**Background**

Survey firms that map farmland, quarries and power lines need an electric fixed-wing survey UAV. It must take off and land on its own wheels, from short grass or gravel strips, with no launcher or net. Crews travel by estate car.

**Goals**

- Payload: 3.2 kg with full batteries, 4.4 kg on short flights with half of them.
- At least 1.5 hours of mapping at about 70 km/h with the camera alone.
- Stall below 60 km/h at full load.
- From car to runway in 20 minutes, by two people with hand tools.
- Radios, sensors and control surfaces can be checked while the motor cannot start.

**Constraints**

- Span 3 m; nothing in the car longer than 1.3 m.
- Take-off mass at most 12.5 kg.
- Flight loads to 3.5 g, and touchdowns sinking at 1.5 m/s, both at full mass, with no damage and no propeller strike.
- -20 to +40 °C, dry weather, wet grass.
- Motor power 1.2 kW, from the crews' present packs: 22 V, 12 Ah, 1.2 kg, 65 x 130 x 73 mm.
- Mapping camera: 340 g, body 100 x 74 x 42 mm, lens 56 mm across and 27 mm long, four M3 threads at 84 x 52 mm.
- Other sensors: up to 110 x 110 x 60 mm, lens up to 50 mm, M4 threads at 100 x 80 mm, 7.4 V at 1.5 A, looking straight down.
- Control on 2.4 GHz, telemetry on 915 MHz, with remote identification.
- 100 aircraft a year. Build cost at most 9,000 euros without camera and packs.
- We are a small aircraft maker with our own assembly, bonding and paint shop. Suppliers within a day's drive offer moulding, casting, composite lay-up, machining, sheet and wire work, printing in plastics and metals, woodwork and circuit boards.

The designer's answer:

**What the flight and the strip demand**

1. **Mass.** I budget 4.4 kg for the empty airframe. Two packs and 3.2 kg of payload make 10.0 kg. I allow 1 kg for heavy shells and size everything at 11 kg, or 108 N.

2. **Energy.** With the camera the aircraft weighs about 80 N, allowance included. At 19 m/s, a lift-to-drag ratio of 14 and 60 % drive efficiency, it needs 80 x 19 / 14 / 0.6 = 181 W, plus 20 W for electronics. One pack gives 264 Wh x 0.85 / 201 W = 1.1 h, which is too short. Two give 2.2 h.

3. **Wing.** Chords of 280 mm at the root and 148 mm near the tip give 0.66 m². With a lift coefficient of 1.3, stall comes at √(2 x 108 / (1.225 x 0.66 x 1.3)) = 14.3 m/s, or 52 km/h. Flaps lower it further.

**A propeller behind the pod, and a tail that reaches round it**

4. **Layout.** A flying wing is simplest, but it must trim itself. At a lift coefficient of 0.9 the same wing stalls at 62 km/h, so it loses. A nose propeller on a single fuselage would fly well, but it meets tall grass and a nose-over first, and takes the place of the steering gear. I put the propeller behind a 740 mm pod and carry the tail on two booms 600 mm apart. Each boom clears the 165 mm blades by 300 - 10 - 165 = 125 mm.

5. **Tail.** Two panels meet in an inverted V at 36°. A tailplane with two fins needs a third surface and servo; the V needs two, and ties the boom ends together.

6. **Balance.** The packs lie ahead of the wing. The payload's window is 62 mm behind the root's leading edge, a little ahead of the balance point at 85 to 95 mm. With the camera in place, the other 2.86 kg there draws that point up to 2.86 x (95 - 62) / 10 = 9.4 mm forward, so the empty tray must leave it near 95 mm.

**A 3 m wing in a 1.3 m car**

7. **Joints.** Two half wings would each be 1.5 m long. Three pieces, split 505 mm from the centre, give panels of 1,145 mm with their joiners. Each slides into the centre wing on a 20 mm tube and a 6 mm pin, mates its plug on the way, and is held by one screw.

8. **Spars.** Carbon tubes carry the bending. At 3.5 g each half lifts 189 N at 0.64 m, so 120 N·m at the root. The bent 7075 centre joiner, 20 mm with a 3 mm wall, sees 120,000 / 597 mm³ = 200 MPa. The weakest section is the 22 x 20.1 mm spar just beyond it: 100,000 / 317 = 315 MPa if the shell takes nothing.

9. **Shells.** There are 22 different ones. Injection moulds for 100 aircraft a year would eat the cost aim, and so would the hours of laying up and trimming laminates, though laminates are lighter and stiffer. Sintered PA12 needs no moulds and includes ribs, stringers, hinge lugs and servo seats. The 12.5 kg limit leaves room for its weight. Wing skins are 0.8 mm, and 1.2 mm from root to booms, where the shell also takes the twist of tail and gear.

10. **Cold.** PA12 moves 0.11 mm per metre and kelvin, and carbon hardly at all. So each shell is bonded to its spar in one sleeve and slides in the rest. At 40 K below assembly temperature a 440 mm flap rod gains 1.9 mm on its shell; its blind bore leaves 4 mm. The 907 mm aileron rod gains 4.0 mm and has about 6.

**Keeping the blades off the gravel**

11. **Main legs.** I size for 2 m/s. The 22 J go into two legs of about 0.14 mm/N (an estimate, with plate, wing and tyre), so each wheel sees about 390 N and rises 55 mm. The blades start 88 mm up. The legs are 7075 strip, 36 x 6.35 mm: 390 x 201 mm / 242 mm³ = 324 MPa at the gear plate's edge, or nearly 400 with half as much drag at the wheel, against about 500 at yield. The outer bolt holes, 9 mm further in, leave 27 mm of the width; the stress there is still to be worked out, and the strip made thicker if it is too high. Thinner strip loses stiffness with the cube of its thickness.

12. **Gear plate.** Its eight M5 screws enter posts that stand in 7 mm beams running to the spar. Two dowels a leg set the toe, so a bent leg can be changed in the field.

13. **Nose leg.** A hardened 4.9 mm rod turns in a brass bush and an acetal block. With the balance point at 85 mm the nose wheel carries 108 x 55 / 470 = 12.6 N, so turning it takes at most 0.8 x 12.6 x 20 mm = 0.20 N·m, with all the load on the tyre's outer edge. The servo gives 0.6. A mudguard, 12 mm clear of the tyre's tread and 5.5 mm clear of its right side, is bonded to the leg and steers with it; its left side is open, so that the wheel comes off.

**Power and control**

14. **Drive.** On full packs the 420 rpm/V outrunner gives 0.8 N·m at 9,000 rpm, or 750 W at the shaft. Level flight at 11 kg takes about 210 W, and the rest climbs at about 3 m/s. The motor's own bearings take the thrust.

15. **Surfaces.** A flap at 35° and 25 m/s is the worst case, at about 0.3 N·m. Each servo gives 0.5 rated and 0.8 peak, through equal 12 mm arms. Hinges are 2 mm carbon rods in brass bushes.

16. **Wiring.** The motor's current passes an arming plug on the pod's right side. A separate 15 A branch feeds everything else, so the aircraft is checked with its motor dead. The telemetry radio sits in the left wing bay, and the satellite and control receivers in the right. One 24-pin plug joins wing and pod, on a loop that lets the wing be lifted. Tail leads run inside the booms.

**Making**

- Shells and mudguard: sintered PA12, painted; shells over 600 mm are bonded from two lengths.
- Frames, trays and shelf: laser-cut birch plywood, with no tooling.
- Servo and bay covers: laser-cut ASA. Payload pane: acrylic.
- Gear plate and legs: laser-cut 7075, then drilled; the legs are bent.
- Boom fittings, axles and nose bush: turned. Motor mount, steering arm and nose bearing: milled.
- Bought: carbon tubes, motor, propeller, controller, servos, wheels, latch, radios and sensors.

**Assembly and service**

1. Bond the frames into the pod's two lengths; fit the nose gear and motor.
2. Join the pod. Plug the controller with its shelf held over the wing saddle, then slide the shelf in.
3. Fit the battery tray and camera.
4. Build the centre wing on its spars; fit flaps, servos, gear plate and legs.
5. Plug in the wing and fit its four M4 bolts.
6. Add booms, tail and outer panels, and the propeller last.
7. In the field: two boom bolts, two boom plugs and two panel screws. Then payload, packs, hatch, and the arming plug last.

Hinge rods pull out with pliers, and the wing and tail servos come out under screwed covers.

**Check against the brief**

- Payload 3.2 and 4.4 kg: to be tested. The tray holds about 1.15 litres, so only loads of 3.2 / 1.15 = 2.8 kg a litre, or 2.86 / 1.15 = 2.5 with the camera in place, reach the rating. The buyer must be asked whether crews carry such loads; lighter ones need a larger room. With one pack, payload or ballast must fill the other's place.
- Sensor size: met. The room is 130 x 126 x 70 mm, and the tray's rear hooks begin 56 mm behind the middle of the window, so a body with its lens and threads in the middle may be 2 x 56 = 112 mm long. A window 5 mm further aft would leave 102 mm, 8 mm too few. With 3.2 kg on the tray those 5 mm draw the balance point 3.2 x 5 / 10 = 1.6 mm forward, and the mudguard's 11 g about 0.4 mm more, so weighing must show that it stays at 85 mm or more.
- Sensor interfaces: met, with a 56 mm window, M4 holes at 100 x 80 mm and a socket with 7.4 V at 1.5 A.
- Camera fit: met. Its plate has holes at 84 x 52 mm and a 60 mm opening for the lens, which ends 2 mm above the belly.
- Endurance: to be tested; 2.2 h estimated.
- Stall: to be tested; 52 km/h estimated.
- Set-up in 20 minutes: to be tested.
- Checks with a dead motor: met, as pulling the arming plug opens only the motor's branch.
- Span: met, 3,000 mm. Longest packed piece: met, about 1,145 mm of 1,300.
- Take-off mass: to be weighed; 10 kg budgeted, 11 kg allowed for.
- 3.5 g: to be tested by static loading, watching the centre spar.
- Touchdown: to be tested. At 2 m/s about 33 mm remains under the blades, which is only 8° of nose-up. At 1.5 m/s it is 88 - 41 = 47 mm, or nearly 12°. The landing attitude must be worked out before release; if it needs more, the legs must be longer.
- Temperature: to be tested; the hinge rods have room at -20 °C.
- Wet grass: to be tested. A pane closes the payload's window, but the openings for the camera, the altimeter and the cooling air stay open to spray. The nose wheel's mudguard stands between them and the tyre, for 11 g. The flattest spray that can reach the altimeter leaves the tyre at 22° and is 17 mm above the ground where it meets the guard, which ends at 16 mm. The test must also show that grass doesn't clog it, and a run on gravel that no stone jams the wheel or breaks the guard.
- Motor power and packs: met, a 1.2 kW motor on two of the crews' packs, taking at most 43 A x 25.2 V = 1.08 kW.
- Radios and identification: fitted; range to be tested.
- Cost: not costed. Mould-free shells, flat-cut frames and bought tubes serve it, but a priced parts list must show at most 9,000 euros.

Two more weak spots stay open. Sintered wings are soft: an extreme 20 N tail load on each boom may turn its socket by about 2.4°. Trim and flutter must be worked out with that, and the 1.2 mm root skins thickened if they fail. And with no packs aboard the aircraft sits on its tail, so it needs a stand, which isn't in the model yet.

design.py (build123d, millimetres) builds the pieces and their assembly, and ends with product, the parts list, where each made piece names the folder of its shop programs. Its other words: bodies: what moves as one, the first standing still; joins: how the copies of a body hold; joints: a tree, each at 0 in the pose drawn; loops: pins that close a linkage; rolls: how it runs on the floor; cables: drawn only; order: each copy with the way it comes from, and how far; show: about six seconds of the product at work; along: threaded on before the wire is fixed; yearly: how many are made in a year; spec: the ratings, loads, sizes and flows of such a product; drives: what moves each axis; tools: tool points with their payload. Part 1 of 4:

FILE: design.py
"""Albatross survey UAV: 3 m pusher with twin booms, an inverted V-tail and a tricycle gear.

The nose tip is y = 0, the tail lies toward +y, and the left wing toward +x.
"""
import functools
import math

from build123d import *


# Shells over 600 long (pod, centre wing, outer panels, ailerons) are two bonded lengths each
SIDES = (1, -1)  # left, right
SKIN, RIB, END_RIB, PLAY, LEAD_IN = 0.8, 1, 2, 0.2, 0.5
ROOT_SKIN = 1.2  # from the root to the booms, where the shell is the torsion box of the tail and the gear
FIT = 0.3  # of a sintered or laser-cut hole over what is bonded or slides in it
# PA12 grows by 0.11 mm a metre and kelvin, and carbon doesn't. So a shell is bonded to its spar in one sleeve only, and slides dry on it in all others.
SPAR_FLOAT = 0.5  # of a sliding sleeve over its spar
PLY, COVER, PILOT = 3, 1, 1.7

# Pod
POD_LENGTH, POD_WALL, POD_SPLIT = 740, 1.3, 437
POD_ROWS = [  # y, half width, belly, back, height of the widest line, fullness above and below it
    (0, 0.5, 173.5, 174.5, 174, 2, 2),
    (3, 5, 171, 178, 174, 2, 2),
    (20, 22, 165, 191, 174, 2, 2.1),
    (50, 45, 158, 210, 175, 2.1, 2.3),
    (85, 65, 152, 228, 177, 2.2, 2.5),
    (120, 79, 147, 242, 179, 2.25, 2.55),
    (170, 92, 141, 258, 181, 2.25, 2.6),
    (230, 99, 138, 272, 182, 2.3, 2.7),
    (300, 100, 137, 283, 184, 2.4, 2.8),
    (370, 100, 137, 287, 184, 2.6, 2.8),
    (440, 100, 137, 287, 184, 2.6, 2.8),
    (510, 93, 143, 284, 193, 2.6, 2.8),
    (580, 79, 156, 279, 204, 2.6, 2.8),
    (655, 58, 182, 276, 224, 2.8, 2.8),
    (715, 39, 210, 286, 246, 3.1, 3.1),
    (POD_LENGTH, 31, 222, 286, 254, 3.2, 3.2),
]
SEAM_Y, SEAM_Z, SEAM_SLOPE, SEAM_GAP = 85, 227.5, 3.2, 0.4
RIM_HEIGHT, RIM_WIDTH, DECK, LEDGE, LAP = 2.5, 5, 1.6, 5, 10
HATCH_LIFT, HATCH_PEG_X, HATCH_PEG_Z, HATCH_PADS, HATCH_PAD = 35, 76, 232, (45, 190, 330), 10  # pads: aft of the seam's front
LATCH_Y, LATCH_SLOPE, LATCH_DEPTH, LATCH_TRAVEL = 120, 21, 6, 7
NOSE_FRAME_Y, MID_FRAME_Y, NOSE_FRAME_TOP, MID_FRAME_TOP = 118, 286, 205, 204
INLET_X, INLET_Y, INLET = 26, 160, (12, 34)
LEAD_WAY, POWER_WAY, GROMMET = (76, 163), (80, 188), (10, 13, 16, 1.5)  # x, z; x, z; bore, groove, flange, lip
VENT_Z, VENT = 23, (20, 9)
FIREWALL, END_WALL, CONE_Y = 6, 1.6, 655
SADDLE_OPENING = [(38, 448), (38, 482), (56, 496), (48, 604), (33, 618), (33, 646)]

# Wing
WING_Y, WING_Z, INCIDENCE, DIHEDRAL = 440, 275, 4, 1
SWEEP = 1.2  # of the leading edge, aft; the spar and the trailing edge sweep forward. The neutral point lies 114 behind the root's nose
JOINT_X, PANEL_SPLIT, TIP_X, JOINT_SEAM = 505, 960, 1420, (0.8, 0.6)  # the seam's width and depth
CHORDS = [(0, 280), (JOINT_X, 258), (TIP_X, 148)]  # 0.66 m2
TIP_ROWS = [(0, 148, 0, 0), (24, 143, 2, 1.5), (46, 132, 9, 6), (63, 114, 22, 13), (74, 90, 41, 20), (80, 56, 70, 26)]  # out, chord, back, droop
TIP_SLOT = 1  # the rear peg's socket is this much longer than wide: the front peg locates the tip, and the rear one only sets its incidence
EDGE, HINGE_GAP, END_GAP, HINGE_ROD, LUG_WIDTH, LUG_RADIUS, KNUCKLE = 0.9, 0.6, 1.5, 2, 4, 3, 4
HINGE_BUSH, HINGE_BORE = (3.5, 3), 2.03  # plain bearing 2 x 3.5 x 3, in each lug and in the knuckle beside it
LUG_PLAY, LUG_FLOAT = 0.5, 0.005  # the first lug of each surface locates it; the others float by this share of their distance from it
HINGE_GRIP = (6, 7)  # a recess round the end of each hinge rod, by which it is drawn
ROD_END, ROD_ROOM = 8, 4  # a hinge rod runs on past its surface, and a blind bore past the rod: the shell shrinks on it in the cold
FLAP_SPAN, FLAP_LUGS, FLAP_LINK_X, FLAP_DROOP, FLAP_TRAVEL = (72, 487), (460, 110), 415, 9, 35
AILERON_SPAN, AILERON_LUGS, AILERON_LINK_X, THROW = (527, 1400), (580, 770, 935, 1130, 1320), 548, 20
AILERON_PEG, AILERON_PEG_AFT = 3, 26
CENTRE_RIBS, PANEL_RIBS, END_RIBS = (112, 152, 266, 370), (625, 680, 770, 865), (1055, 1150, 1240, 1335)
CENTRE_STRINGERS, PANEL_STRINGERS, END_STRINGERS = ((0.15, 0.275, 0.385, 0.47, 0.555, 0.65), 8), ((0.16, 0.265, 0.395, 0.5, 0.6), 7), ((0.25, 0.5), 6)  # under the upper skin: fractions of the chord, depth
CENTRE_LOWER, PANEL_LOWER, END_LOWER = ((0.23, 0.385), 4), ((0.25, 0.41, 0.57), 4), ((0.25, 0.5), 4)  # stringers on the lower skin
CENTRE_SPAR, JOINER, OUTER_SPAR = (22, 20.1, 12, 502), (20, 16.1, 355, 685), (16, 14, 560, 1250)  # tube, bore of a telescoping size, from, to
KINK_TUBE, KINK_WALL, KINK_LEG, KINK_RADIUS = 20, 3, 110, 250
PIN, PIN_LENGTH, PEG, TONGUE, WING_PLUG = 6, 50, 5, (22, 14, 8), (10, 16, 8)
WING_BOLTS = [(48, 470, 265, 25), (41, 628, 259, 16)]  # x, y, height of the seat, screw length
BOLT_RIB, BOLT_PILOT = 44, 11
SEAT_BRACKET, SEAT_KNEE, KNEE_LEAN, KNEE_FILLET = (20, 10), (12, 100), 18, 3  # each wing seat's bracket from the pod's side, and the knee under it: width and depth
BEAM, GEAR_WAY, BOOM_WAY = 7, (0.63, 1.8, 10), (0.612, -4.5, 9)  # three beams run aft from the spar; the leads' ways through them: fraction of the chord, height, diameter
BAY_X, BAY, BAY_SCREWS, BAY_WEB, BAY_WAY = 212, (96, 80), (87, 71), 1.6, (9, 32)  # the way through the web for the antenna's lead: diameter, outboard of the bay's middle
LEAD_HOLE, LOOP_HOLES = (17, 622, 14), [(385, 550), (473, 594)]
FAIRING_X, FAIRING_Y, FAIRING_Z, FAIRING_FLANGE = 557, 481, 274.5, 4
FAIRING_ROWS = [(0, 4, 5), (12, 8, 10), (28, 11, 17), (46, 12, 22), (58, 11, 23), (66, 9, 22)]  # aft, half width, depth
FAIRING_SCREWS, FAIRING_FLOOR, HOSE_HOLE = (12, 22), 1.5, (32, 11)
PITOT_X, PITOT, PITOT_BASE, PITOT_BARB = 900, (4, 78), (8, 16), (1.8, 6, 3.2)  # diameter and length; barbs also their pitch
ANTENNA, ANTENNA_CHORD, ANTENNA_LENGTHS = 5, 0.055, (160, 70)  # sleeve dipoles for 915 MHz and 2.4 GHz, in the nose of the centre wing

# Servo linkages: equal arms, so that each surface follows its servo one to one
ARM, LINK, LINK_TILT, WIRE, WIRE_BEND, HORN, PIVOT = 12, 70, 5, 2, 4, 2, 2.03  # reamed eyes; with the hinge's bushes they leave 0.6 degrees of play
LINK_OFFSET, HORN_FOOT = WIRE_BEND + HORN / 2 + PLAY, (3.5, 16)
SERVO, SERVO_GAP, SERVO_SHAFT, SERVO_LUG = (35, 30, 10), 3, 7, 1.5
SERVO_MIDDLE = (SERVO_GAP + SERVO[0] / 2, SERVO[1] / 2 - SERVO_SHAFT)
SERVO_HOLES = [(SERVO_MIDDLE[0], SERVO_MIDDLE[1] + way * (SERVO[1] / 2 + 3.5)) for way in SIDES]
SERVO_RIB, SERVO_WEB, SERVO_WINDOWS = 48, 36, (-26, 43)  # the rib's reach ahead of the shaft, the webs' length, the leads' ways through the rib
WING_COVER, TAIL_COVER, COVER_LENGTH, COVER_MARGIN, TAIL_COVER_Z = (-15, 44), (5, 44), 54, 4, 7.4

# Booms and tail
BOOM_X, BOOM_Y, BOOM_Z, BOOM_SLOPE = 300, 568, 285.5, 1.8
BOOM, BOOM_BORE, BOOM_LENGTH, SOCKET, BOOM_BOLT = 20, 18, 900, 24, 22
LINER, BOOM_PLAY = (22, 80), 0.05  # each boom end lies in a reamed liner; with the grinder's and reamer's scatter the tail rocks by 0.13 degrees at most
FERRULE, FERRULE_WAY = (17.8, 30), 4.5
BOOM_PLUG, BOOM_PLUG_X = (6, 8), -4.9  # the plugs lie beside the bolt
LEAD_ROOM, LEAD_COIL, BOOM_LEAD = (17, 25), (6.2, 3.5, 2.5), 21  # beyond each end of a boom; radius, turns and pitch of the spare lead in it; where the lead enters
TAIL_ANGLE, TAIL_CHORD, TAIL_GRIP, TAIL_SET = 36, 160, 60, 2.6
TAIL_LENGTH = BOOM_X / math.cos(math.radians(TAIL_ANGLE))
RUDDER_SPAN, RUDDER_LUGS, RUDDER_LINK_X, TAIL_RIBS = (22, 353), (315, 175, 50), 286, (60, 135, 210, 272)
TAIL_SPAR, TAIL_SPAR_Y = (8, 6, 10, 356), 86
APEX, APEX_Y, APEX_LEG, APEX_HOLE, APEX_RADIUS = (30, 3.04), 48, 42, 30, 4.5

# Landing gear
TYRE, NOSE_TYRE, MAIN_TYRE, HUB, AXLE, AXLE_BORE, COLLAR = 76, 27, 22, 34, 4.9, 5, (9.5, 5)
AXLE_Z = TYRE / 2
MAIN_Y, TRACK = 580, 646
LEG_T, LEG_TOP, LEG_FOOT, LEG_LEAN, LEG_RADIUS = 6.35, 36, 20, 40, 40  # 7075 needs this to keep the propeller off the ground
LEG_START, LEG_KNEE, LEG_ANKLE, LEG_Z = 80, 141, 302, 261
# The gear is sized for a touchdown at 2 m/s and 11 kg: 390 N up and 195 N aft at each wheel.
LEG_BOLTS, LEG_DOWELS, DOWEL = [(x, y) for x in (88, 113) for y in (-10, 10)], [(100, -11), (100, 11)], (4, 14)  # the dowels set the toe and take the drag's moment
DOWEL_PRESS, DOWEL_PLAY = 0.02, 0.1  # in the plate, in the leg: any jig-drilled leg goes on any plate, and its toe is within 0.3 degrees
GEAR_PLATE, PLATE_EAR, PLATE_SLOTS = (244, 44, 7.94), (12, 60), ((-63, 28), (0, 76), (63, 28))  # the ears put the screws' heads beside the legs; slots: middle, length
GEAR_BEAMS = (BOLT_RIB, CENTRE_RIBS[0])
PLATE_BOLTS = [(x, y) for x in GEAR_BEAMS for y in (-24, 24)]
GEAR_RIB, GEAR_POST, GEAR_ROOF = 3, 12, 1.5  # each post stands from the plate to the upper skin, in a beam that runs to the spar
AXLE_HEX, AXLE_STUD, AXLE_THREAD, AXLE_END = 8, 5, 14, 344
AXLE_FILLET, HUB_CHAMFER = 0.6, 0.7
NOSE_Y, NOSE_CRANK, NOSE_STEP_Z, NOSE_BEND, NOSE_AXLE_END, NOSE_WHEEL_X, STEER = 110, 20, 94, 7.5, 28, 6.2, 30
BELLY_PLATE, BELLY_SLOPE, BELLY_SCREWS, BELLY_Z = (25, 48, 1.21), 8, 36, 147.6
BUSH, BUSH_HEAD, BUSH_Z = (7, 14), (11, 5), 144
BUSH_FLOAT = 1.2  # filled with epoxy while the leg holds the bush in line with its upper seat
BLOCK, BLOCK_BOLTS, BLOCK_Z, BLOCK_BOLT_Z, STEER_SET = (30, 14, 11), 20, 169, 175, 3.8
STEER_DECK_Z, STEER_DECK_END, STEER_TAB, STEER_Z, STEER_HUB = 171, 197, (42, 20), 187, (11, 7.8)
SET_SEAT, NUT_PLATE = 0.4, (7, 18, 4.76)  # each set screw sits this deep in a flat or groove
STEER_SERVO, STEER_SERVO_X, STEER_SERVO_HOLES = (40, 20, 35), -10, (48, 10)  # standard servo, holes 48 x 10
GUARD, GUARD_SIDE = (50, 1.5, 41), 24  # the nose wheel's mudguard: inner radius, wall and width; inner radius of its side
GUARD_ENDS, GUARD_GRIP = (8, 22), (25, 45)  # its reach ahead of the axle and below it, which shields the altimeter; heights over the axle of its grip on the leg

# Drive
MOTOR_Z, MOTOR, MOTOR_BASE, MOTOR_PCD, SHAFT = 253, (42, 50), 7, 25, 8
MOUNT, MOUNT_HUB, MOUNT_ARM, MOUNT_BOLTS, MOUNT_BORE, MOUNT_SINK, T_NUT = 6, 35, 10, 38, 12, (6.2, 3.2), (4.4, 5, 11, 0.8)
PROP_RADIUS, PROP_PITCH, PROP_HUB, PROP_LEAN = 165, 254, (22, 11), 1.5
PROP_ROWS = [(6, 13, 7, 0), (25, 17, 6, 3), (50, 23, 4.5, 6), (85, 30, 3.4, 6), (115, 28, 2.6, 4), (138, 22, 2, 3), (156, 14, 1.5, 2), (PROP_RADIUS, 6, 1, 1)]  # radius, chord, thickness, sweep

# Equipment
# The centre of gravity lies 85 to 95 behind the root's leading edge, 12 to 8 percent of the mean chord ahead of the neutral point.
# Two packs and the camera must give that, with the payload tray empty or loaded, which weighing must show: a full load draws it 9 forward. Further payload is strapped to that tray on the bench, with its weight and its lens over the window;
# it is slid in under the wing and plugged in before the packs go in. With one pack, payload or ballast takes the other's place.
BATTERY, BATTERY_Y, BATTERY_PAD, STRAP, STRAP_PITCH = (65, 130, 73), 356, 1.5, (20, 1.2), 64
TRAY, TRAY_Z, TRAY_SCREW_X, TRAY_SCREW_PITCH, TRAY_RIB, TRAY_ROOM = (134, 128), 173, 40, 104, (3, 13), (138, 77)
PAYLOAD_TRAY, PAYLOAD_Y, PAYLOAD_Z, PAYLOAD_SCREW_Y, PAYLOAD_STRAPS, PAYLOAD_HOLES = (134, 140), 494, 179, 428.5, (-31, 47), (50, 40)  # the window lies midway between the straps, 56 ahead of the rear hooks: room for a body 112 long
WINDOW, WINDOW_Y, WINDOW_SINK, PANE, PAYLOAD_SOCKET = 56, PAYLOAD_Y + sum(PAYLOAD_STRAPS) / 2, 1, 68, (-82, 192)  # through tray and belly; the socket's x and z
TRAY_HOOK = (10, 6, 3)  # width, reach over the payload tray's rear edge, wall
CAMERA, LENS, CAMERA_Y, CAMERA_SCREWS = (100, 74, 42), (56, 27), 241, (84, 52)
CAMERA_PLATE, DAMPER, DAMPER_Z, DAMPERS = (128, 80, 1.9), (10, 10), 157, (116, 60)
SHELF, SHELF_Z, SHELF_SCREW, SHELF_LUG = [(49, 571), (49, 630), (39, 630), (39, 680)], 209, (43, 577), (7, 4)
BOARD, BOARD_AT, BOARD_HOLES, SPACER = (76, 104, 1.6), (0, 626), (68, 96), 6
BOARD_PLUGS = {  # x, y and height of each connector; no two take the same plug
    "wing": (0, -46, 18), "battery": (-30, -20, 14), "camera": (-29, -29, 10), "steering": (-29, -37, 10),
    "avionics": (28, -25, 10), "autopilot": (26, -36, 8), "throttle": (22, 47, 10), "payload": (-25.5, -45.5, 8),
}
AUTOPILOT, AUTOPILOT_AT, PAD, HARNESS = (39, 54, 18), (48, 166), 4, (40, 8, BOARD_PLUGS["wing"][2])
POWER_MODULE, POWER_MODULE_Z, ESC, ESC_Y, ESC_FINS = (44, 60, 14), 141, (32, 66, 15), 624, 4
FEED_FUSE, FEED_FUSE_Y = (28, 12, 10), 20  # on the power module, aft of its middle
BULLET, BULLET_PITCH, PHASE_COIL = (4, 8, 5.5, 12), 7, (711, 15)  # pin and grip of a phase plug, diameter and length; y and radius of the phase leads' service loop
RADIO, RADIO_Y, RECEIVER, RECEIVER_X, GNSS_AT = (57, 30, 12), -14, (24, 44, 9), -28, (15, -8)  # on the covers of the wing's bays
ALTIMETER, ALTIMETER_Z, ALTIMETER_SCREWS = (30, 20, 30), 141, 20
XT60, XT90, XT_DEPTH, XT_FLANGE = (16, 8, 7.2, 3.5), (21, 10, 11, 4.5), 12, (3, 2)  # XT60 and XT90 connectors: width, thickness, pitch and size of the pins
PACK_SOCKET, PACK_EAR, ARMING, PLUG_GRIP = (75, 165), (9, 26, 6), (495, 202), 16  # x, aft of the seam's front; inboard reach, width, thickness; y, z


def tan(degrees):
    return math.tan(math.radians(degrees))


def cos(degrees):
    return math.cos(math.radians(degrees))


def sin(degrees):
    return math.sin(math.radians(degrees))


def grid(width, length, x=0, y=0):
    """The four corners of a hole pattern."""
    return [(x + a * width / 2, y + b * length / 2) for a in SIDES for b in SIDES]


def both(points):
    """The points and their mirror images in x."""
    return [(side * p[0], *p[1:]) for side in SIDES for p in points]


def around(points):
    """A closed outline from its left half."""
    return [*points, *[(-x, y) for x, y in reversed(points) if x]]


def sided(place, side):
    """A place on the left, or its counterpart on the right."""
    p = Plane(place)
    o, x, z = p.origin, p.x_dir, p.z_dir
    return Plane((side * o.X, o.Y, o.Z), (x.X, side * x.Y, side * x.Z), (side * z.X, z.Y, z.Z)).location


def frame(origin, x_dir, up=(0, 0, 1)):
    x = Vector(x_dir).normalized()
    return Plane(origin, x, Vector(up) - x * x.dot(Vector(up))).location


def bar(x, y, z, at=Location()):
    """A block between two values of each coordinate."""
    return Solid.make_box(x[1] - x[0], y[1] - y[0], z[1] - z[0], Plane((x[0], y[0], z[0]))).moved(at)


def rod(d, start, end, at=Location()):
    way = Vector(end) - Vector(start)
    return Solid.make_cylinder(d / 2, way.length, Plane(start, z_dir=way)).moved(at)


def post(d, x, y, z, at=Location()):
    return rod(d, (x, y, z[0]), (x, y, z[1]), at)


def peg(d, root, tip, at=Location()):
    """A rod with a lead-in at its tip."""
    body = rod(d, root, tip)
    return body.chamfer(LEAD_IN, None, body.edges().filter_by(GeomType.CIRCLE).sort_by_distance(tip)[:1]).moved(at)


def funnel(d, mouth, inward, at=Location()):
    """The lead-in of a bore."""
    return Solid.make_cone(d / 2 + 2 * LEAD_IN, d / 2 - LEAD_IN, 3 * LEAD_IN, Plane(Vector(mouth) - Vector(inward) * LEAD_IN, z_dir=inward)).moved(at)


def half(size):
    return (-size / 2, size / 2)


def mirrored(part):
    with BuildPart() as other:
        add(part)
        mirror(about=Plane.YZ, mode=Mode.REPLACE)
    return other.part


BASE = (Align.CENTER, Align.CENTER, Align.MIN)
TOP = (Align.CENTER, Align.CENTER, Align.MAX)
FLIP = Rot(0, 180, 0)


class Foil:
    """A lifting surface along +x with its origin at the root's leading edge: four-digit sections, a blunt trailing edge and a hinge line."""

    def __init__(self, chords, thickness, camber, hinge_at, sweep=0, dihedral=0, incidence=0):
        self.chords, self.thickness, self.camber, self.hinge_at = chords, thickness, camber, hinge_at
        self.sweep, self.dihedral, self.incidence = sweep, dihedral, incidence

    def chord(self, x):
        (x0, c0), (x1, c1) = self.chords[:2] if x <= self.chords[1][0] else self.chords[-2:]
        return c0 + (c1 - c0) * (x - x0) / (x1 - x0)

    def point(self, x, aft, up):
        turn = self.incidence
        return Vector(x, aft * cos(turn) + up * sin(turn) + x * tan(self.sweep), up * cos(turn) - aft * sin(turn) + x * tan(self.dihedral))

    def heights(self, chord, f):
        """Camber and half thickness at the fraction f of the chord."""
        camber = (0.8 * f - f * f) / 0.16 if f < 0.4 else (0.2 + 0.8 * f - f * f) / 0.36
        thick = 0.2969 * math.sqrt(f) - 0.126 * f - 0.3516 * f**2 + 0.2843 * f**3 - 0.1036 * f**4
        return chord * self.camber * camber, chord * 5 * self.thickness * thick + f * EDGE / 2

    def middle(self, x, f):
        return self.point(x, f * self.chord(x), self.heights(self.chord(x), f)[0])

    def skin(self, x, s, inset=0, chord=None):
        """s runs from -1 under the trailing edge through 0 at the nose to 1 above the trailing edge."""
        chord = chord or self.chord(x)

        def on(t):
            camber, thick = self.heights(chord, t * t)
            return self.point(x, chord * t * t, camber + math.copysign(thick, t))

        way = (on(s + 1e-4) - on(s - 1e-4)).normalized()
        return on(s) + Vector(0, way.Z, -way.Y) * inset

    def curve(self, x, start, end, inset=0, count=28, chord=None):
        return Edge.make_spline([self.skin(x, start + (end - start) * k / count, inset, chord) for k in range(count + 1)], parameters=list(range(count + 1)))

    def section(self, x, inset=0, chord=None):
        end = math.sqrt(1 - max(inset, 0) * 10 / (chord or self.chord(x)))
        edge = self.curve(x, -end, end, inset, chord=chord)
        return Wire([edge, Edge.make_line(edge @ 1, edge @ 0)])

    def body(self, x0, x1, inset=0):
        return Solid.make_loft([self.section(x0, inset), self.section(x1, inset)], ruled=True)

    def hinge(self, x):
        return self.middle(x, self.hinge_at)

    def nose_radius(self, x):
        return self.heights(self.chord(x), self.hinge_at)[1]

    def hinge_frame(self, x):
        """On the hinge line: x along it, y aft."""
        return frame(self.hinge(x), self.hinge(x + 1) - self.hinge(x), (0, sin(self.incidence), cos(self.incidence)))

    def by_hinge(self, x, aft, up):
        return self.hinge(x) + self.point(0, aft, up)

    def cove(self, x0, x1, grow=0):
        """The room of a control surface; with grow, that and the rear spar's wall."""

        def outline(x):
            radius = self.nose_radius(x) + HINGE_GAP + grow
            lip = radius - (0.7 if grow else 2 * HINGE_GAP)
            ahead = -math.sqrt(radius**2 - lip**2)
            corners = [self.by_hinge(x, *p) for p in ((ahead, lip), (ahead, 20), (90, 20), (90, -20), (ahead, -20), (ahead, -lip))]
            return Wire([Edge.make_three_point_arc(corners[-1], self.by_hinge(x, -radius, 0), corners[0]), *map(Edge.make_line, corners, corners[1:])])

        return Solid.make_loft([outline(x0), outline(x1)], ruled=True)

    def surface(self, x0, x1, inset=0):
        """A control surface: the section behind the hinge, with a round nose."""

        def outline(x):
            start, end = math.sqrt(self.hinge_at), math.sqrt(1 - inset * 10 / self.chord(x))
            upper, lower = self.curve(x, start, end, inset, 4), self.curve(x, -end, -start, inset, 4)
            nose = Edge.make_three_point_arc(lower @ 1, self.by_hinge(x, inset - self.nose_radius(x), 0), upper @ 0)
            return Wire([upper, Edge.make_line(upper @ 1, lower @ 0), lower, nose])

        return Solid.make_loft([outline(x0), outline(x1)], ruled=True)

    def underside(self, x, y, along=(1, 0, 0)):
        """The plane that touches the lower skin at x, y; its z points into the wing."""
        s = -0.7
        for _ in range(5):
            s = -math.sqrt(s * s + (y - self.skin(x, s).Y) / self.chord(x))
        at = self.skin(x, s)
        normal = (self.skin(x + 1, s) - at).cross(self.skin(x, s - 0.01) - self.skin(x, s + 0.01)).normalized()
        return frame(at, Vector(along) - normal * normal.dot(Vector(along)), normal)

    def rib(self, x0, thick, windows=((0.13, 0.14), (0.48, 0.15), (0.64, 0.11))):
        """A rib with oval windows, each given by its middle and length as fractions of the chord."""
        chord = self.chord(x0)
        with BuildPart() as rib:
            with BuildSketch(Plane.YZ.offset(x0)):
                with Locations((chord / 2, 0)):
                    Rectangle(2 * chord, 120)
                for f, length in windows:
                    with Locations((self.middle(x0, f).Y, self.middle(x0, f).Z)):
                        Ellipse(length * chord / 2, 0.68 * self.heights(chord, f)[1], rotation=-self.incidence, mode=Mode.SUBTRACT)
            extrude(amount=thick)
        return rib.part

    def stringers(self, x0, x1, fractions, depth, skin=1):
        """Webs along the span, which keep the upper skin (1) or the lower one (-1) from buckling."""

        def outline(x, f):
            top = self.heights(self.chord(x), f)[1]
            return Wire.make_polygon([self.middle(x, f) + (0, aft, skin * (top + up)) for aft, up in ((-RIB / 2, -depth), (RIB / 2, -depth), (RIB / 2, 5), (-RIB / 2, 5))])

        return [Solid.make_loft([outline(x0, f), outline(x1, f)], ruled=True) for f in fractions]


WING = Foil(CHORDS, 0.12, 0.022, 0.76, SWEEP, DIHEDRAL, INCIDENCE)
TAIL = Foil([(0, TAIL_CHORD), (TAIL_LENGTH, TAIL_CHORD)], 0.105, 0, 0.7)


def pod_row(y):
    """The pod's sizes at y, on curves through the rows that never overshoot them."""
    k = max(i for i, row in enumerate(POD_ROWS[:-1]) if row[0] <= y or i == 0)
    rate = lambda i, c: (POD_ROWS[i + 1][c] - POD_ROWS[i][c]) / (POD_ROWS[i + 1][0] - POD_ROWS[i][0])

    def slope(i, c):
        p, q = rate(max(i - 1, 0), c), rate(min(i, len(POD_ROWS) - 2), c)
        return 2 * p * q / (p + q) if p * q > 0 else 0

    a, b = POD_ROWS[k], POD_ROWS[k + 1]
    h = b[0] - a[0]
    t = (y - a[0]) / h
    return [(1 + 2 * t) * (1 - t) ** 2 * a[c] + t * (1 - t) ** 2 * h * slope(k, c) + t * t * (3 - 2 * t) * b[c] + t * t * (t - 1) * h * slope(k + 1, c) for c in range(1, 7)]


def pod_sizes(y, inset=0):
    row, before, after = pod_row(y), pod_row(y - 0.5), pod_row(y + 0.5)
    width, belly, back = (row[c] + way * inset * math.hypot(1, after[c] - before[c]) for c, way in enumerate((-1, 1, -1)))
    return width, belly, back, *row[3:]


def pod_points(y, inset=0, count=32):
    """Points (x, z) round the pod at y, from the middle of the back."""
    width, belly, back, mid, above, below = pod_sizes(y, inset)
    points = []
    for k in range(count):
        across, up = sin(360 * k / count), cos(360 * k / count)
        power, height = (above, back - mid) if up > 0 else (below, mid - belly)
        reach = (abs(across) ** power + abs(up) ** power) ** (-1 / power)
        points.append((width * reach * across, mid + height * reach * up))
    return points


def pod_half_width(y, z, inset=0):
    width, belly, back, mid, above, below = pod_sizes(y, inset)
    power, height = (above, back - mid) if z > mid else (below, mid - belly)
    return width * max(1 - abs((z - mid) / height) ** power, 0) ** (1 / power)


def pod_section(y, inset=0):
    points = [Vector(x, y, z) for x, z in pod_points(y, inset)]
    points = points[16:] + points[:16]
    return Wire([Edge.make_spline(points, periodic=True, parameters=list(range(len(points) + 1)))])


@functools.cache
def pod_body(inset=0):
    start = 4 if inset else 0
    return Solid.make_loft([pod_section(start + (POD_LENGTH - start) * sin(90 * k / 28) ** 2, inset) for k in range(29)])


def pod_slice(y, inset, span):
    """The pod's section at y, drawn straight over the span of y."""
    return Solid.extrude(Face(pod_section(y, inset)).moved(Pos(0, span[0] - y, 0)), (0, span[1] - span[0], 0))


def seam_z(y):
    return SEAM_Z - (y - SEAM_Y) * tan(SEAM_SLOPE)


# Places of the wing, the booms and the tail
WING_AT = Pos(0, WING_Y, WING_Z)
IN_WING = WING_AT.inverse()
SPAR = frame(WING.middle(0, 0.33), WING.middle(OUTER_SPAR[3], 0.33) - WING.middle(0, 0.33))
KINK = 2 * Plane(SPAR).x_dir.get_angle(Vector(1, 0, 0))
by_spar = lambda x, f: frame(WING.middle(x, f), Plane(SPAR).x_dir)
LOCK, WING_PLUG_AT, PIN_AT, PANEL_PEG = by_spar(JOINT_X, 0.14), by_spar(JOINT_X, 0.46), by_spar(JOINT_X, 0.66), by_spar(PANEL_SPLIT, 0.64)
TIP_PEGS = [Pos(WING.middle(TIP_X, f)) for f in (0.2, 0.62)]
BOOM_LINE = Pos(0, BOOM_Y, BOOM_Z) * Rot(-BOOM_SLOPE, 0, 0)
BOOM_AT = BOOM_LINE * Pos(BOOM_X, 0, 0)
TAIL_AT = BOOM_LINE * Pos(0, BOOM_LENGTH, 0) * Rot(TAIL_SET, 0, 0) * Pos(0, -TAIL_GRIP, BOOM_X * tan(TAIL_ANGLE)) * Rot(0, TAIL_ANGLE, 0)
BOOM_IN_WING, BOOM_IN_TAIL = IN_WING * BOOM_AT, TAIL_AT.inverse() * BOOM_AT
DROOP = WING.hinge_frame(FLAP_LINK_X) * Rot(-FLAP_DROOP, 0, 0) * WING.hinge_frame(FLAP_LINK_X).inverse()
FLAP_LINK, AILERON_LINK = (WING.hinge_frame(x) * Rot(-LINK_TILT, 0, 0) for x in (FLAP_LINK_X, AILERON_LINK_X))
RUDDER_LINK = TAIL.hinge_frame(RUDDER_LINK_X)
TO_SERVO = Pos(0, -LINK, 0)
BAY_AT = WING.underside(BAY_X, WING.middle(BAY_X, 0.54).Y) * Pos(0, 0, 0.2)
PITOT_AT = Pos(WING.middle(PITOT_X, 0))
ANTENNA_AT = frame(WING.middle(JOINT_X - 1, ANTENNA_CHORD), WING.middle(JOINT_X, ANTENNA_CHORD) - WING.middle(0, ANTENNA_CHORD))
FAIRING_SEATS = [WING.underside(FAIRING_X, FAIRING_Y - WING_Y + aft) for aft in FAIRING_SCREWS]


def cover_place(link):
    """The outer face of a wing servo's cover."""
    under = (link * TO_SERVO * Pos(0, SERVO_MIDDLE[1], -17)).position
    return WING.underside(under.X, under.Y, Plane(link).x_dir) * Pos(0, 0, 0.1)


def cover_holes(span):
    return grid(span[1] - span[0] - 2 * COVER_MARGIN, COVER_LENGTH - 2 * COVER_MARGIN, sum(span) / 2)


FLAP_COVER, AILERON_COVER = cover_place(FLAP_LINK), cover_place(AILERON_LINK)
RUDDER_COVER = RUDDER_LINK * TO_SERVO * Pos(0, SERVO_MIDDLE[1], -TAIL_COVER_Z)

# Places in the pod
SEAM = Pos(0, SEAM_Y, SEAM_Z) * Rot(-SEAM_SLOPE, 0, 0)
LATCH_AT = Pos(0, LATCH_Y, pod_row(LATCH_Y)[2]) * Rot(LATCH_SLOPE, 0, 0) * Pos(0, 0, -LATCH_DEPTH)
HATCH_PEGS = [Pos(side * HATCH_PEG_X, POD_SPLIT - PLY / 2, HATCH_PEG_Z) * Rot(-HATCH_LIFT, 0, 0) for side in SIDES]
BELLY_AT = Pos(0, NOSE_Y, BELLY_Z) * Rot(-BELLY_SLOPE, 0, 0)
FIREWALL_Y = POD_LENGTH - END_WALL
TRAY_POSTS, PAYLOAD_POSTS = grid(2 * TRAY_SCREW_X, TRAY_SCREW_PITCH, y=BATTERY_Y), both([(TRAY_SCREW_X, PAYLOAD_SCREW_Y)])
PAYLOAD_END = PAYLOAD_Y + PAYLOAD_TRAY[1] / 2
KNEE_X = (TRAY_ROOM[0] / 2, SHELF[0][0])  # the front knees leave the payload's way free, and the rear ones the shelf's
WINDOW_SLOPE = math.degrees(math.atan2(pod_row(WINDOW_Y + PANE / 2)[1] - pod_row(WINDOW_Y - PANE / 2)[1], PANE))
WINDOW_AT = Pos(0, WINDOW_Y, pod_row(WINDOW_Y)[1] + WINDOW_SINK) * Rot(WINDOW_SLOPE, 0, 0)
PANE_SCREWS = grid(PANE - 2 * COVER_MARGIN, PANE - 2 * COVER_MARGIN)
POWER_SOCKETS = [SEAM * Pos(x, y, -DECK - 1) * Rot(0, 0, 90) for x, y in both([PACK_SOCKET])]
ARMING_WALL = [Vector(0.5 - pod_half_width(y, ARMING[1]), y, ARMING[1]) for y in (ARMING[0], ARMING[0] + 1)]
ARMING_AT = frame(ARMING_WALL[0], ARMING_WALL[1] - ARMING_WALL[0], (-1, 0, 0))  # on the right side, under the wing and 300 ahead of the propeller
CAMERA_POSTS, SHELF_POSTS = grid(*DAMPERS, y=CAMERA_Y), both([SHELF_SCREW])
BOARD_POSTS, STEER_SERVO_SCREWS = grid(*BOARD_HOLES, *BOARD_AT), grid(*STEER_SERVO_HOLES, STEER_SERVO_X, NOSE_Y + LINK)


# ---------------------------------------------------------------- pod shells

def insert_hole(d, at):
    """For a heat-set insert whose mouth is at the place given, with room for the screw's tip."""
    return post(d + 1, 0, 0, (-2 * d - 1, 0.01), at)


def ledge(y0, y1, top=300):
    """A ring inside the pod that a bulkhead is bonded to."""
    return bar(half(240), (y0, y1), (120, top)).cut(pod_slice(y1, POD_WALL + LEDGE, (y0 - 1, y1 + 1)))


def rim(inset, heights):
    """Follows the hatch's edge, clear of its wall by inset."""
    wide = lambda y: pod_half_width(y, seam_z(y) + RIM_HEIGHT, POD_WALL + 0.5) - inset
    aft = lambda y: (y - SEAM_Y) / cos(SEAM_SLOPE)
    left = [(wide(y), aft(y)) for y in (106 + inset, 115 + inset, 135, 160, 190, 230, 280, 330, 385, POD_SPLIT + 3)]
    with BuildPart() as plate:
        with BuildSketch(Plane(SEAM).offset(heights[0])):
            with BuildLine():
                edge = Spline(*[(-x, y) for x, y in reversed(left)], (0, aft(97 + inset)), *left)
                Line(edge @ 1, edge @ 0)
            make_face()
        extrude(amount=heights[1] - heights[0])
    return plate.part


def saddle(grow):
    """All that lies over the wing's underside, back to the tail cone."""

    def outline(x):
        under = WING.curve(x, 0, -0.92, -grow, 14)
        nose, end = under @ 0, under @ 1
        corners = [end, Vector(x, end.Y, 60), Vector(x, -9, 60), Vector(x, -9, nose.Z), nose]
        return Wire([under, *map(Edge.make_line, corners, corners[1:])])

    left = Solid.make_loft([outline(0), outline(120)], ruled=True)
    return left.fuse(left.mirror(Plane.YZ)).moved(WING_AT) & bar(half(260), (POD_SPLIT - 9, CONE_Y + grow), (200, 320))


def tray_rib(y):
    """Spreads the load of two of the tray's posts over the belly, and runs out in its sides."""
    return bar(half(240), half(TRAY_RIB[0]), (-20, TRAY_RIB[1]), Pos(0, y, pod_sizes(y, POD_WALL)[1]))


def seat_knees(x, y, top):
    """Carry the moment of two wing seats' brackets down the pod's sides, and run out in them."""
    (width, depth), inner = SEAT_KNEE, x - KNEE_FILLET
    outer = x + depth * tan(KNEE_LEAN)
    with BuildPart() as knees:
        with BuildSketch(Plane.XZ.offset(-y)) as outline:
            Polygon((inner, top + 1), (inner, top), (x, top), (outer, top - depth), (outer, top + 1), align=None)
            fillet(outline.vertices().sort_by_distance((x, top, 0))[0], KNEE_FILLET)
        extrude(amount=width / 2, both=True)
        mirror(about=Plane.YZ)
    return knees.part


def socket_hole(size, at):
    return bar(half(size[0] + FIT), half(size[1] + FIT), (-XT_DEPTH, 1), at)


def make_pod_front():
    posts = [(x, y, TRAY_Z) for x, y in TRAY_POSTS] + [(x, y, DAMPER_Z) for x, y in CAMERA_POSTS]
    rib_ys = [BATTERY_Y + y for y in half(TRAY_SCREW_PITCH)]
    belly_screws = [BELLY_AT * Pos(0, way * BELLY_SCREWS / 2, 0) * FLIP for way in SIDES]
    with BuildPart() as room:
        add(pod_body(POD_WALL))
        split(bisect_by=Plane(SEAM).offset(-DECK), keep=Keep.BOTTOM)
        add([ledge(NOSE_FRAME_Y - 1.5, NOSE_FRAME_Y, NOSE_FRAME_TOP), ledge(MID_FRAME_Y - 1.5, MID_FRAME_Y, MID_FRAME_TOP)], mode=Mode.SUBTRACT)
        for y in rib_ys:
            add(tray_rib(y), mode=Mode.SUBTRACT)
        add([post(9, x, y, (120, z)) for x, y, z in posts], mode=Mode.SUBTRACT)
        for x, y in PAYLOAD_POSTS:  # the payload tray's bosses reach aft over the lap
            add(bar(half(4), (rib_ys[1], y), (DAMPER_Z - 5, TRAY_Z - 1), Pos(x, 0, 0)).fuse(post(9, x, y, (DAMPER_Z - 6, PAYLOAD_Z))), mode=Mode.SUBTRACT)
        add(bar(half(POWER_MODULE[0] + 2), half(POWER_MODULE[1] + 2), (120, POWER_MODULE_Z), Pos(0, BATTERY_Y, 0)), mode=Mode.SUBTRACT)
        add([bar(half(PACK_EAR[1]), sorted((side * PACK_EAR[0], -side * 40)), (-PACK_EAR[2], 3), at) for at, side in zip(POWER_SOCKETS, SIDES)], mode=Mode.SUBTRACT)
        add([post(BUSH_HEAD[0] + 4, 0, NOSE_Y, (120, BUSH_Z + BUSH_HEAD[1] + BUSH[1])), bar(half(BELLY_PLATE[0] + 4), half(BELLY_PLATE[1] + 4), (-9, 3), BELLY_AT)], mode=Mode.SUBTRACT)
        add([post(8, 0, 0, (-8.5, 0), at) for at in belly_screws], mode=Mode.SUBTRACT)
    with BuildPart() as pod:
        add(pod_body())
        split(bisect_by=Plane(SEAM), keep=Keep.BOTTOM)
        add(room.part, mode=Mode.SUBTRACT)
        add(rim(0, (-1, RIM_HEIGHT)))  # the recessed rim that the hatch sits round
        add([rim(-POD_WALL, (-0.5, SEAM_GAP)) & bar(half(240), half(HATCH_PAD), half(10), SEAM * Pos(0, aft, 0)) for aft in HATCH_PADS])  # pads that its edge rests on
        add([rim(RIM_WIDTH, (-DECK - 1, RIM_HEIGHT + 1)), *[socket_hole(XT60, at) for at in POWER_SOCKETS]], mode=Mode.SUBTRACT)
        add(bar(half(12), (-27, -19), (-4, 3), LATCH_AT))  # keeper of the latch's bolt, with a funnel
        add([rod(2.4, (0, -28, 0), (0, -10, 0), LATCH_AT), funnel(2.4, (0, -19 - LEAD_IN / 2, 0), (0, -1, 0), LATCH_AT)], mode=Mode.SUBTRACT)
        split(bisect_by=Plane.XZ.offset(-POD_SPLIT), keep=Keep.TOP)
        with BuildSketch(Plane(BELLY_AT)):  # seat of the belly plate
            SlotOverall(BELLY_PLATE[1] + 0.6, BELLY_PLATE[0] + 0.6, rotation=90)
        extrude(amount=1.5)
        with BuildSketch(Plane(BELLY_AT)):
            SlotOverall(BELLY_PLATE[1] + 1.6, BELLY_PLATE[0] + 1.6, rotation=90)
        extrude(amount=-4, mode=Mode.SUBTRACT)
        add([post(BUSH[0] + BUSH_FLOAT, 0, NOSE_Y, (130, 170)), post(BUSH_HEAD[0] + BUSH_FLOAT, 0, NOSE_Y, (130, BUSH_Z + BUSH_HEAD[1]))], mode=Mode.SUBTRACT)
        add([insert_hole(3, at) for at in belly_screws + [Pos(p) for p in posts] + [Pos(x, y, PAYLOAD_Z) for x, y in PAYLOAD_POSTS]], mode=Mode.SUBTRACT)
        with BuildSketch(Plane.XY.offset(125)):  # cooling inlets and the camera's window
            with Locations(*both([(INLET_X, INLET_Y)])):
                SlotOverall(INLET[1], INLET[0], rotation=90)
            with Locations((0, CAMERA_Y)):
                Circle(LENS[0] / 2 - 3)
        extrude(amount=27, mode=Mode.SUBTRACT)
    return pod.part


def firewall_holes(bolt):
    """Motor bolts, the bore for the shaft's end, and the air outlets above and below."""
    with BuildSketch() as holes:
        with Locations(*grid(MOUNT_BOLTS, MOUNT_BOLTS)):
            Circle(bolt / 2)
        Circle(MOUNT_BORE / 2)
        with Locations((0, VENT_Z), (0, -VENT_Z)):
            SlotOverall(*VENT)
    return holes.sketch

def make_pod_rear():
    seats = [(x, y, z) for x, y, z, _ in both(WING_BOLTS)]
    posts = [(x, y, SHELF_Z) for x, y in SHELF_POSTS]
    hooks, (hook, reach, lip) = [Pos(x, PAYLOAD_END, PAYLOAD_Z) for x, _ in PAYLOAD_POSTS], TRAY_HOOK
    (corner_x, corner_y), (grip, wall) = SHELF[1], SHELF_LUG
    pane_stay, pane_go = cover_seat(WINDOW_AT, half(PANE), half(PANE), PANE_SCREWS)
    with BuildPart() as room:
        add(pod_body(POD_WALL))
        add(pane_stay, mode=Mode.SUBTRACT)
        add([saddle(PLAY + DECK), bar(half(120), (FIREWALL_Y, POD_LENGTH + 5), (180, 300))], mode=Mode.SUBTRACT)
        add([ledge(POD_SPLIT - 2, POD_SPLIT + 2)], mode=Mode.SUBTRACT)
        add([*[post(8, x, y, (120, z)) for x, y, z in posts], tray_rib(PAYLOAD_END - reach / 2)], mode=Mode.SUBTRACT)
        add([bar(half(hook), (-reach, lip), (-60, PLY + FIT + lip), at) for at in hooks], mode=Mode.SUBTRACT)
        add(bar(half(XT90[0] + 10), half(XT90[1] + 10), (-5, 5), ARMING_AT), mode=Mode.SUBTRACT)
        add([bar(sorted((side * (corner_x - grip), side * 110)), (corner_y - grip, corner_y + wall), (SHELF_Z - wall, SHELF_Z + PLY + wall)) for side in SIDES], mode=Mode.SUBTRACT)
        add([post(15, x, y, (z - 11, 290)) for x, y, z in seats], mode=Mode.SUBTRACT)
        add([bar(sorted((x, math.copysign(110, x))), half(SEAT_BRACKET[0]), (z - SEAT_BRACKET[1], 290), Pos(0, y, 0)) for x, y, z in seats], mode=Mode.SUBTRACT)
        add([seat_knees(x, y, z - SEAT_BRACKET[1]) for x, (_, y, z, _) in zip(KNEE_X, WING_BOLTS)], mode=Mode.SUBTRACT)
    with BuildPart() as pod:
        add(pod_body())
        split(bisect_by=Plane.XZ.offset(-POD_SPLIT), keep=Keep.BOTTOM)
        add(saddle(PLAY), mode=Mode.SUBTRACT)
        add(room.part, mode=Mode.SUBTRACT)
        with BuildSketch(Plane.XY.offset(250)):
            Polygon(*around(SADDLE_OPENING), align=None)
        extrude(amount=40, mode=Mode.SUBTRACT)
        add([peg(BOLT_PILOT, (x, y, z - 8), (x, y, z)) for x, y, z in seats])  # pilots that the wing sits on
        add(bar(half(2 * (corner_x + FIT)), (corner_y - grip - 1, corner_y + FIT), (SHELF_Z, SHELF_Z + PLY + FIT)), mode=Mode.SUBTRACT)  # the shelf's corners slide into two lugs
        with BuildSketch(Plane.YZ.shift_origin((0, PAYLOAD_END, PAYLOAD_Z))):  # and the payload tray's rear edge under two hooks
            Polygon((FIT, 0), (FIT, PLY + FIT), (2 - reach, PLY + FIT), (-1 - reach, PLY + 2), (-1 - reach, 0), align=None)
        extrude(amount=TRAY_SCREW_X + hook, both=True, mode=Mode.SUBTRACT)
        add([socket_hole(XT90, ARMING_AT), bar(half(XT90[0] + 2 * XT_FLANGE[0] + 1), half(XT90[1] + 2 * XT_FLANGE[0] + 1), (0, 5), ARMING_AT)], mode=Mode.SUBTRACT)
        lap = pod_slice(POD_SPLIT, POD_WALL + 1.5 * PLAY, (POD_SPLIT - LAP, POD_SPLIT + 1)).cut(pod_slice(POD_SPLIT, 2 * POD_WALL + PLAY, (POD_SPLIT - LAP - 1, POD_SPLIT + 2)))
        add(lap & bar(half(240), (400, 450), (120, seam_z(POD_SPLIT) - DECK - 1)))
        add([insert_hole(4, Pos(p)) for p in seats] + [insert_hole(3, Pos(p)) for p in posts], mode=Mode.SUBTRACT)
        with BuildSketch(Plane((0, POD_LENGTH + 1, MOTOR_Z), (1, 0, 0), (0, -1, 0))):
            add(firewall_holes(3.4))
        extrude(amount=END_WALL + 2, mode=Mode.SUBTRACT)
        add(post(22, 0, POD_SPLIT + 3 + ALTIMETER[1] / 2 + 1, (125, 142)), mode=Mode.SUBTRACT)  # the altimeter's window
        add(bar(half(ALTIMETER[0] + 4), (POD_SPLIT - 3, POD_SPLIT + 3), (ALTIMETER_Z - 0.5, TRAY_Z)), mode=Mode.SUBTRACT)  # and its way past the ledge
        add([*pane_go, post(WINDOW, 0, 0, half(10), WINDOW_AT)], mode=Mode.SUBTRACT)  # the payload's window
    return pod.part


def make_hatch():
    end = POD_SPLIT - SEAM_GAP
    wing_nose = WING.body(0, 120, -SEAM_GAP)
    with BuildPart() as room:
        add(pod_body(POD_WALL))
        add(bar(half(12), (-11, 19), (3, 20), LATCH_AT), mode=Mode.SUBTRACT)  # pad for the latch
        add([ledge(y, y + 1.2) & bar(half(240), (0, 500), (240, 300)) for y in (220, 330)], mode=Mode.SUBTRACT)
        add([sided(HATCH_PEGS[0], side) * bar(sorted((-4 * side, 40 * side)), (-16, -9), half(9)) for side in SIDES], mode=Mode.SUBTRACT)
    with BuildPart() as hatch:
        add(pod_body())
        split(bisect_by=Plane(SEAM).offset(SEAM_GAP), keep=Keep.TOP)
        add([bar(half(240), (end, 760), (150, WING_Z + 1.5)), bar(half(240), (WING_Y + 15, 760), (150, 320))], mode=Mode.SUBTRACT)
        add(room.part, mode=Mode.SUBTRACT)
        add([WING_AT * wing_nose, WING_AT * wing_nose.mirror(Plane.YZ)], mode=Mode.SUBTRACT)
        add([peg(PEG, (0, -10, 0), (0, 7, 0), at) for at in HATCH_PEGS])
        with BuildSketch(Plane(LATCH_AT)):  # slot of the latch's lever
            with Locations((0, LATCH_TRAVEL / 2)):
                SlotOverall(LATCH_TRAVEL + 2.6, 2.6, rotation=90)
        extrude(amount=12, mode=Mode.SUBTRACT)
    return hatch.part


# ---------------------------------------------------------------- wing and tail shells

def along_spar(d, start, end):
    return rod(d, (start, 0, 0), (end, 0, 0), SPAR)


def along_hinge(foil, d, x0, x1):
    return rod(d, foil.hinge(x0), foil.hinge(x1))


def grip_recess(foil, x, inward):
    """Leaves the end of a hinge rod free for a pair of pliers."""
    depth = HINGE_GRIP[1] * inward
    return rod(HINGE_GRIP[0], (0, 0, 0), (-2 * depth, 0, 0), foil.hinge_frame(x + depth))


def hinge_lug(foil, x, width=LUG_WIDTH):
    at, reach = foil.hinge_frame(x), foil.nose_radius(x) + HINGE_GAP + SKIN / 2
    return bar(half(width), (-reach, 0), half(2 * LUG_RADIUS), at).fuse(rod(2 * LUG_RADIUS, (-width / 2, 0, 0), (width / 2, 0, 0), at))


def side_play(x, lugs):
    """Along the hinge, between a surface and the shell at x."""
    return round(LUG_PLAY + LUG_FLOAT * abs(x - lugs[0]), 1)


def opening(span, lugs, wall=0):
    """The ends of a surface's room."""
    return [x + outward * (max(END_GAP, side_play(x, lugs)) + wall) for x, outward in zip(span, (-1, 1))]


def lug_bush(foil, x):
    """The inner end of the bush in a lug."""
    return foil.hinge_frame(x) * Pos(LUG_WIDTH / 2 - HINGE_BUSH[1], 0, 0)


def knuckle_bush(foil, x, lugs):
    """The inner end of the bush in the knuckle outboard of that lug."""
    return foil.hinge_frame(x) * Pos(LUG_WIDTH / 2 + side_play(x, lugs), 0, 0)


def bush_seat(at, open_end):
    """The bush is bonded in it with the waxed hinge rod through all of them, which lines them up."""
    return rod(HINGE_BUSH[0] + FIT, (min(open_end, 0), 0, 0), (HINGE_BUSH[1] + max(open_end, 0), 0, 0), at)


def cover_seat(at, x, y, holes):
    """What a flush cover needs: the frame and bosses that stay, and the recess and pilot holes that go."""
    stay = [bar((x[0] - 1.5, x[1] + 1.5), (y[0] - 1.5, y[1] + 1.5), (-4, COVER + 1.3), at), *[post(5.5, *p, (0, 8), at) for p in holes]]
    with BuildPart() as recess:
        with BuildSketch(Plane(at).offset(COVER)):
            with Locations((sum(x) / 2, sum(y) / 2)):
                RectangleRounded(x[1] - x[0] + 0.6, y[1] - y[0] + 0.6, COVER_MARGIN + 0.3)
        extrude(amount=-5)
    return stay, [recess.part, *[post(PILOT, *p, (0, 7.2), at) for p in holes]]


def servo_rib_x(link):
    """Where a wing servo's rib meets the spar."""
    return (link * TO_SERVO * Pos(SERVO_MIDDLE[0], -SERVO_RIB, 0)).position.X


def servo_bay(link, cover, span, windows=SERVO_WINDOWS):
    """Seat of a servo, with the way in for it and its linkage. Its posts stand in a rib that ties them to both skins, the spar and the hinge wall."""
    at, (x, y) = link * TO_SERVO, SERVO_MIDDLE
    stay, go = cover_seat(cover, span, half(COVER_LENGTH), cover_holes(span))
    lugs = bar(half(100), (y - SERVO[1] / 2 - 7.4, y + SERVO[1] / 2 + 7.4), (-40, SERVO_LUG), at)
    stay.append(bar(half(END_RIB), (-SERVO_RIB, LINK), half(60), at * Pos(x, 0, 0)).cut(lugs, *[rod(9, (0, aft, -2), (2 * x, aft, -2), at) for aft in windows]))
    stay += [post(5.5, *p, (SERVO_LUG / 2, 25), at) for p in SERVO_HOLES]
    stay += [bar(half(SERVO_WEB), half(END_RIB), (SERVO_LUG, 25), at * Pos(*p)) for p in SERVO_HOLES]
    go.append(bar((-2, x + SERVO[0] / 2 + 1), (y - SERVO[1] / 2 - 0.5, y + SERVO[1] / 2 + 0.5), (-3, SERVO[2] / 2 + 0.5), at))
    go += [post(PILOT, *p, (0, 6.4), at) for p in SERVO_HOLES]
    go.append(bar((-1.8 if span[0] > 0 else -LINK_OFFSET - 1.8, x + SERVO[0] / 2 + 1), (y - SERVO[1] / 2 - 1, y + SERVO[1] / 2 + 1), (-25, -2), at))
    go.append(bar((x - 4.5, x + 4.5), (y - SERVO[1] / 2 - 7.5, y + SERVO[1] / 2 + 7.5), (-25, -2), at))
    if span[0] < 0:
        go.append(bar((-LINK_OFFSET - 1.8, -LINK_OFFSET + 1.8), (-LINK, 0), (-25, -ARM + 3.2), link))
    go.append(bar((-LINK_OFFSET - 1.7 if span[0] < 0 else -2, 4), (-11, 0), (-25, -3.5), link))
    return stay, go


def boom_fairing(at, rows):
    """The fairing round a boom's end: rows of (y along the boom, diameter)."""
    with BuildPart() as socket:
        with BuildSketch(Plane(at)):
            with BuildLine():
                edge = Spline(*[(d / 2, y) for y, d in rows[:-1]], tangents=[(rows[1][1] / 2 - rows[0][1] / 2, rows[1][0] - rows[0][0]), (0, rows[-1][0] - rows[0][0])])
                Polyline(edge @ 1, (SOCKET / 2, rows[-1][0]), (0, rows[-1][0]), (0, rows[0][0]), edge @ 0)
            make_face()
        revolve(axis=Axis(at.position, Plane(at).y_dir))
    return socket.part


def lead_room(at, outward):
    """Beyond a boom's end: takes the loose connector and its spare lead, and leaves a shoulder for the boom."""
    return rod(LEAD_ROOM[0], (0, -outward, 0), (0, LEAD_ROOM[1] * outward, 0), at)


def beam(x, end, way):
    """A thick rib from the spar aft to y = end, with a way for the leads."""
    at = Pos(WING.middle(x, way[0])) * Pos(0, 0, way[1])
    return bar((x - BEAM / 2, x + BEAM / 2), (WING.middle(x, 0.3).Y, end), half(100)).cut(rod(way[2], (-BEAM, 0, 0), (BEAM, 0, 0), at))


def cone_notch(grow):
    """The wing's trailing edge gives way to the pod's tail cone."""
    edge = [(pod_half_width(y, WING_Z - 22) + 1.5 + grow, y - WING_Y - grow) for y in (CONE_Y - 0.6, 680, 705, 725)]
    with BuildPart() as notch:
        with BuildSketch():
            Polygon(*around(edge), align=None)
        extrude(amount=40, both=True)
    return notch.part
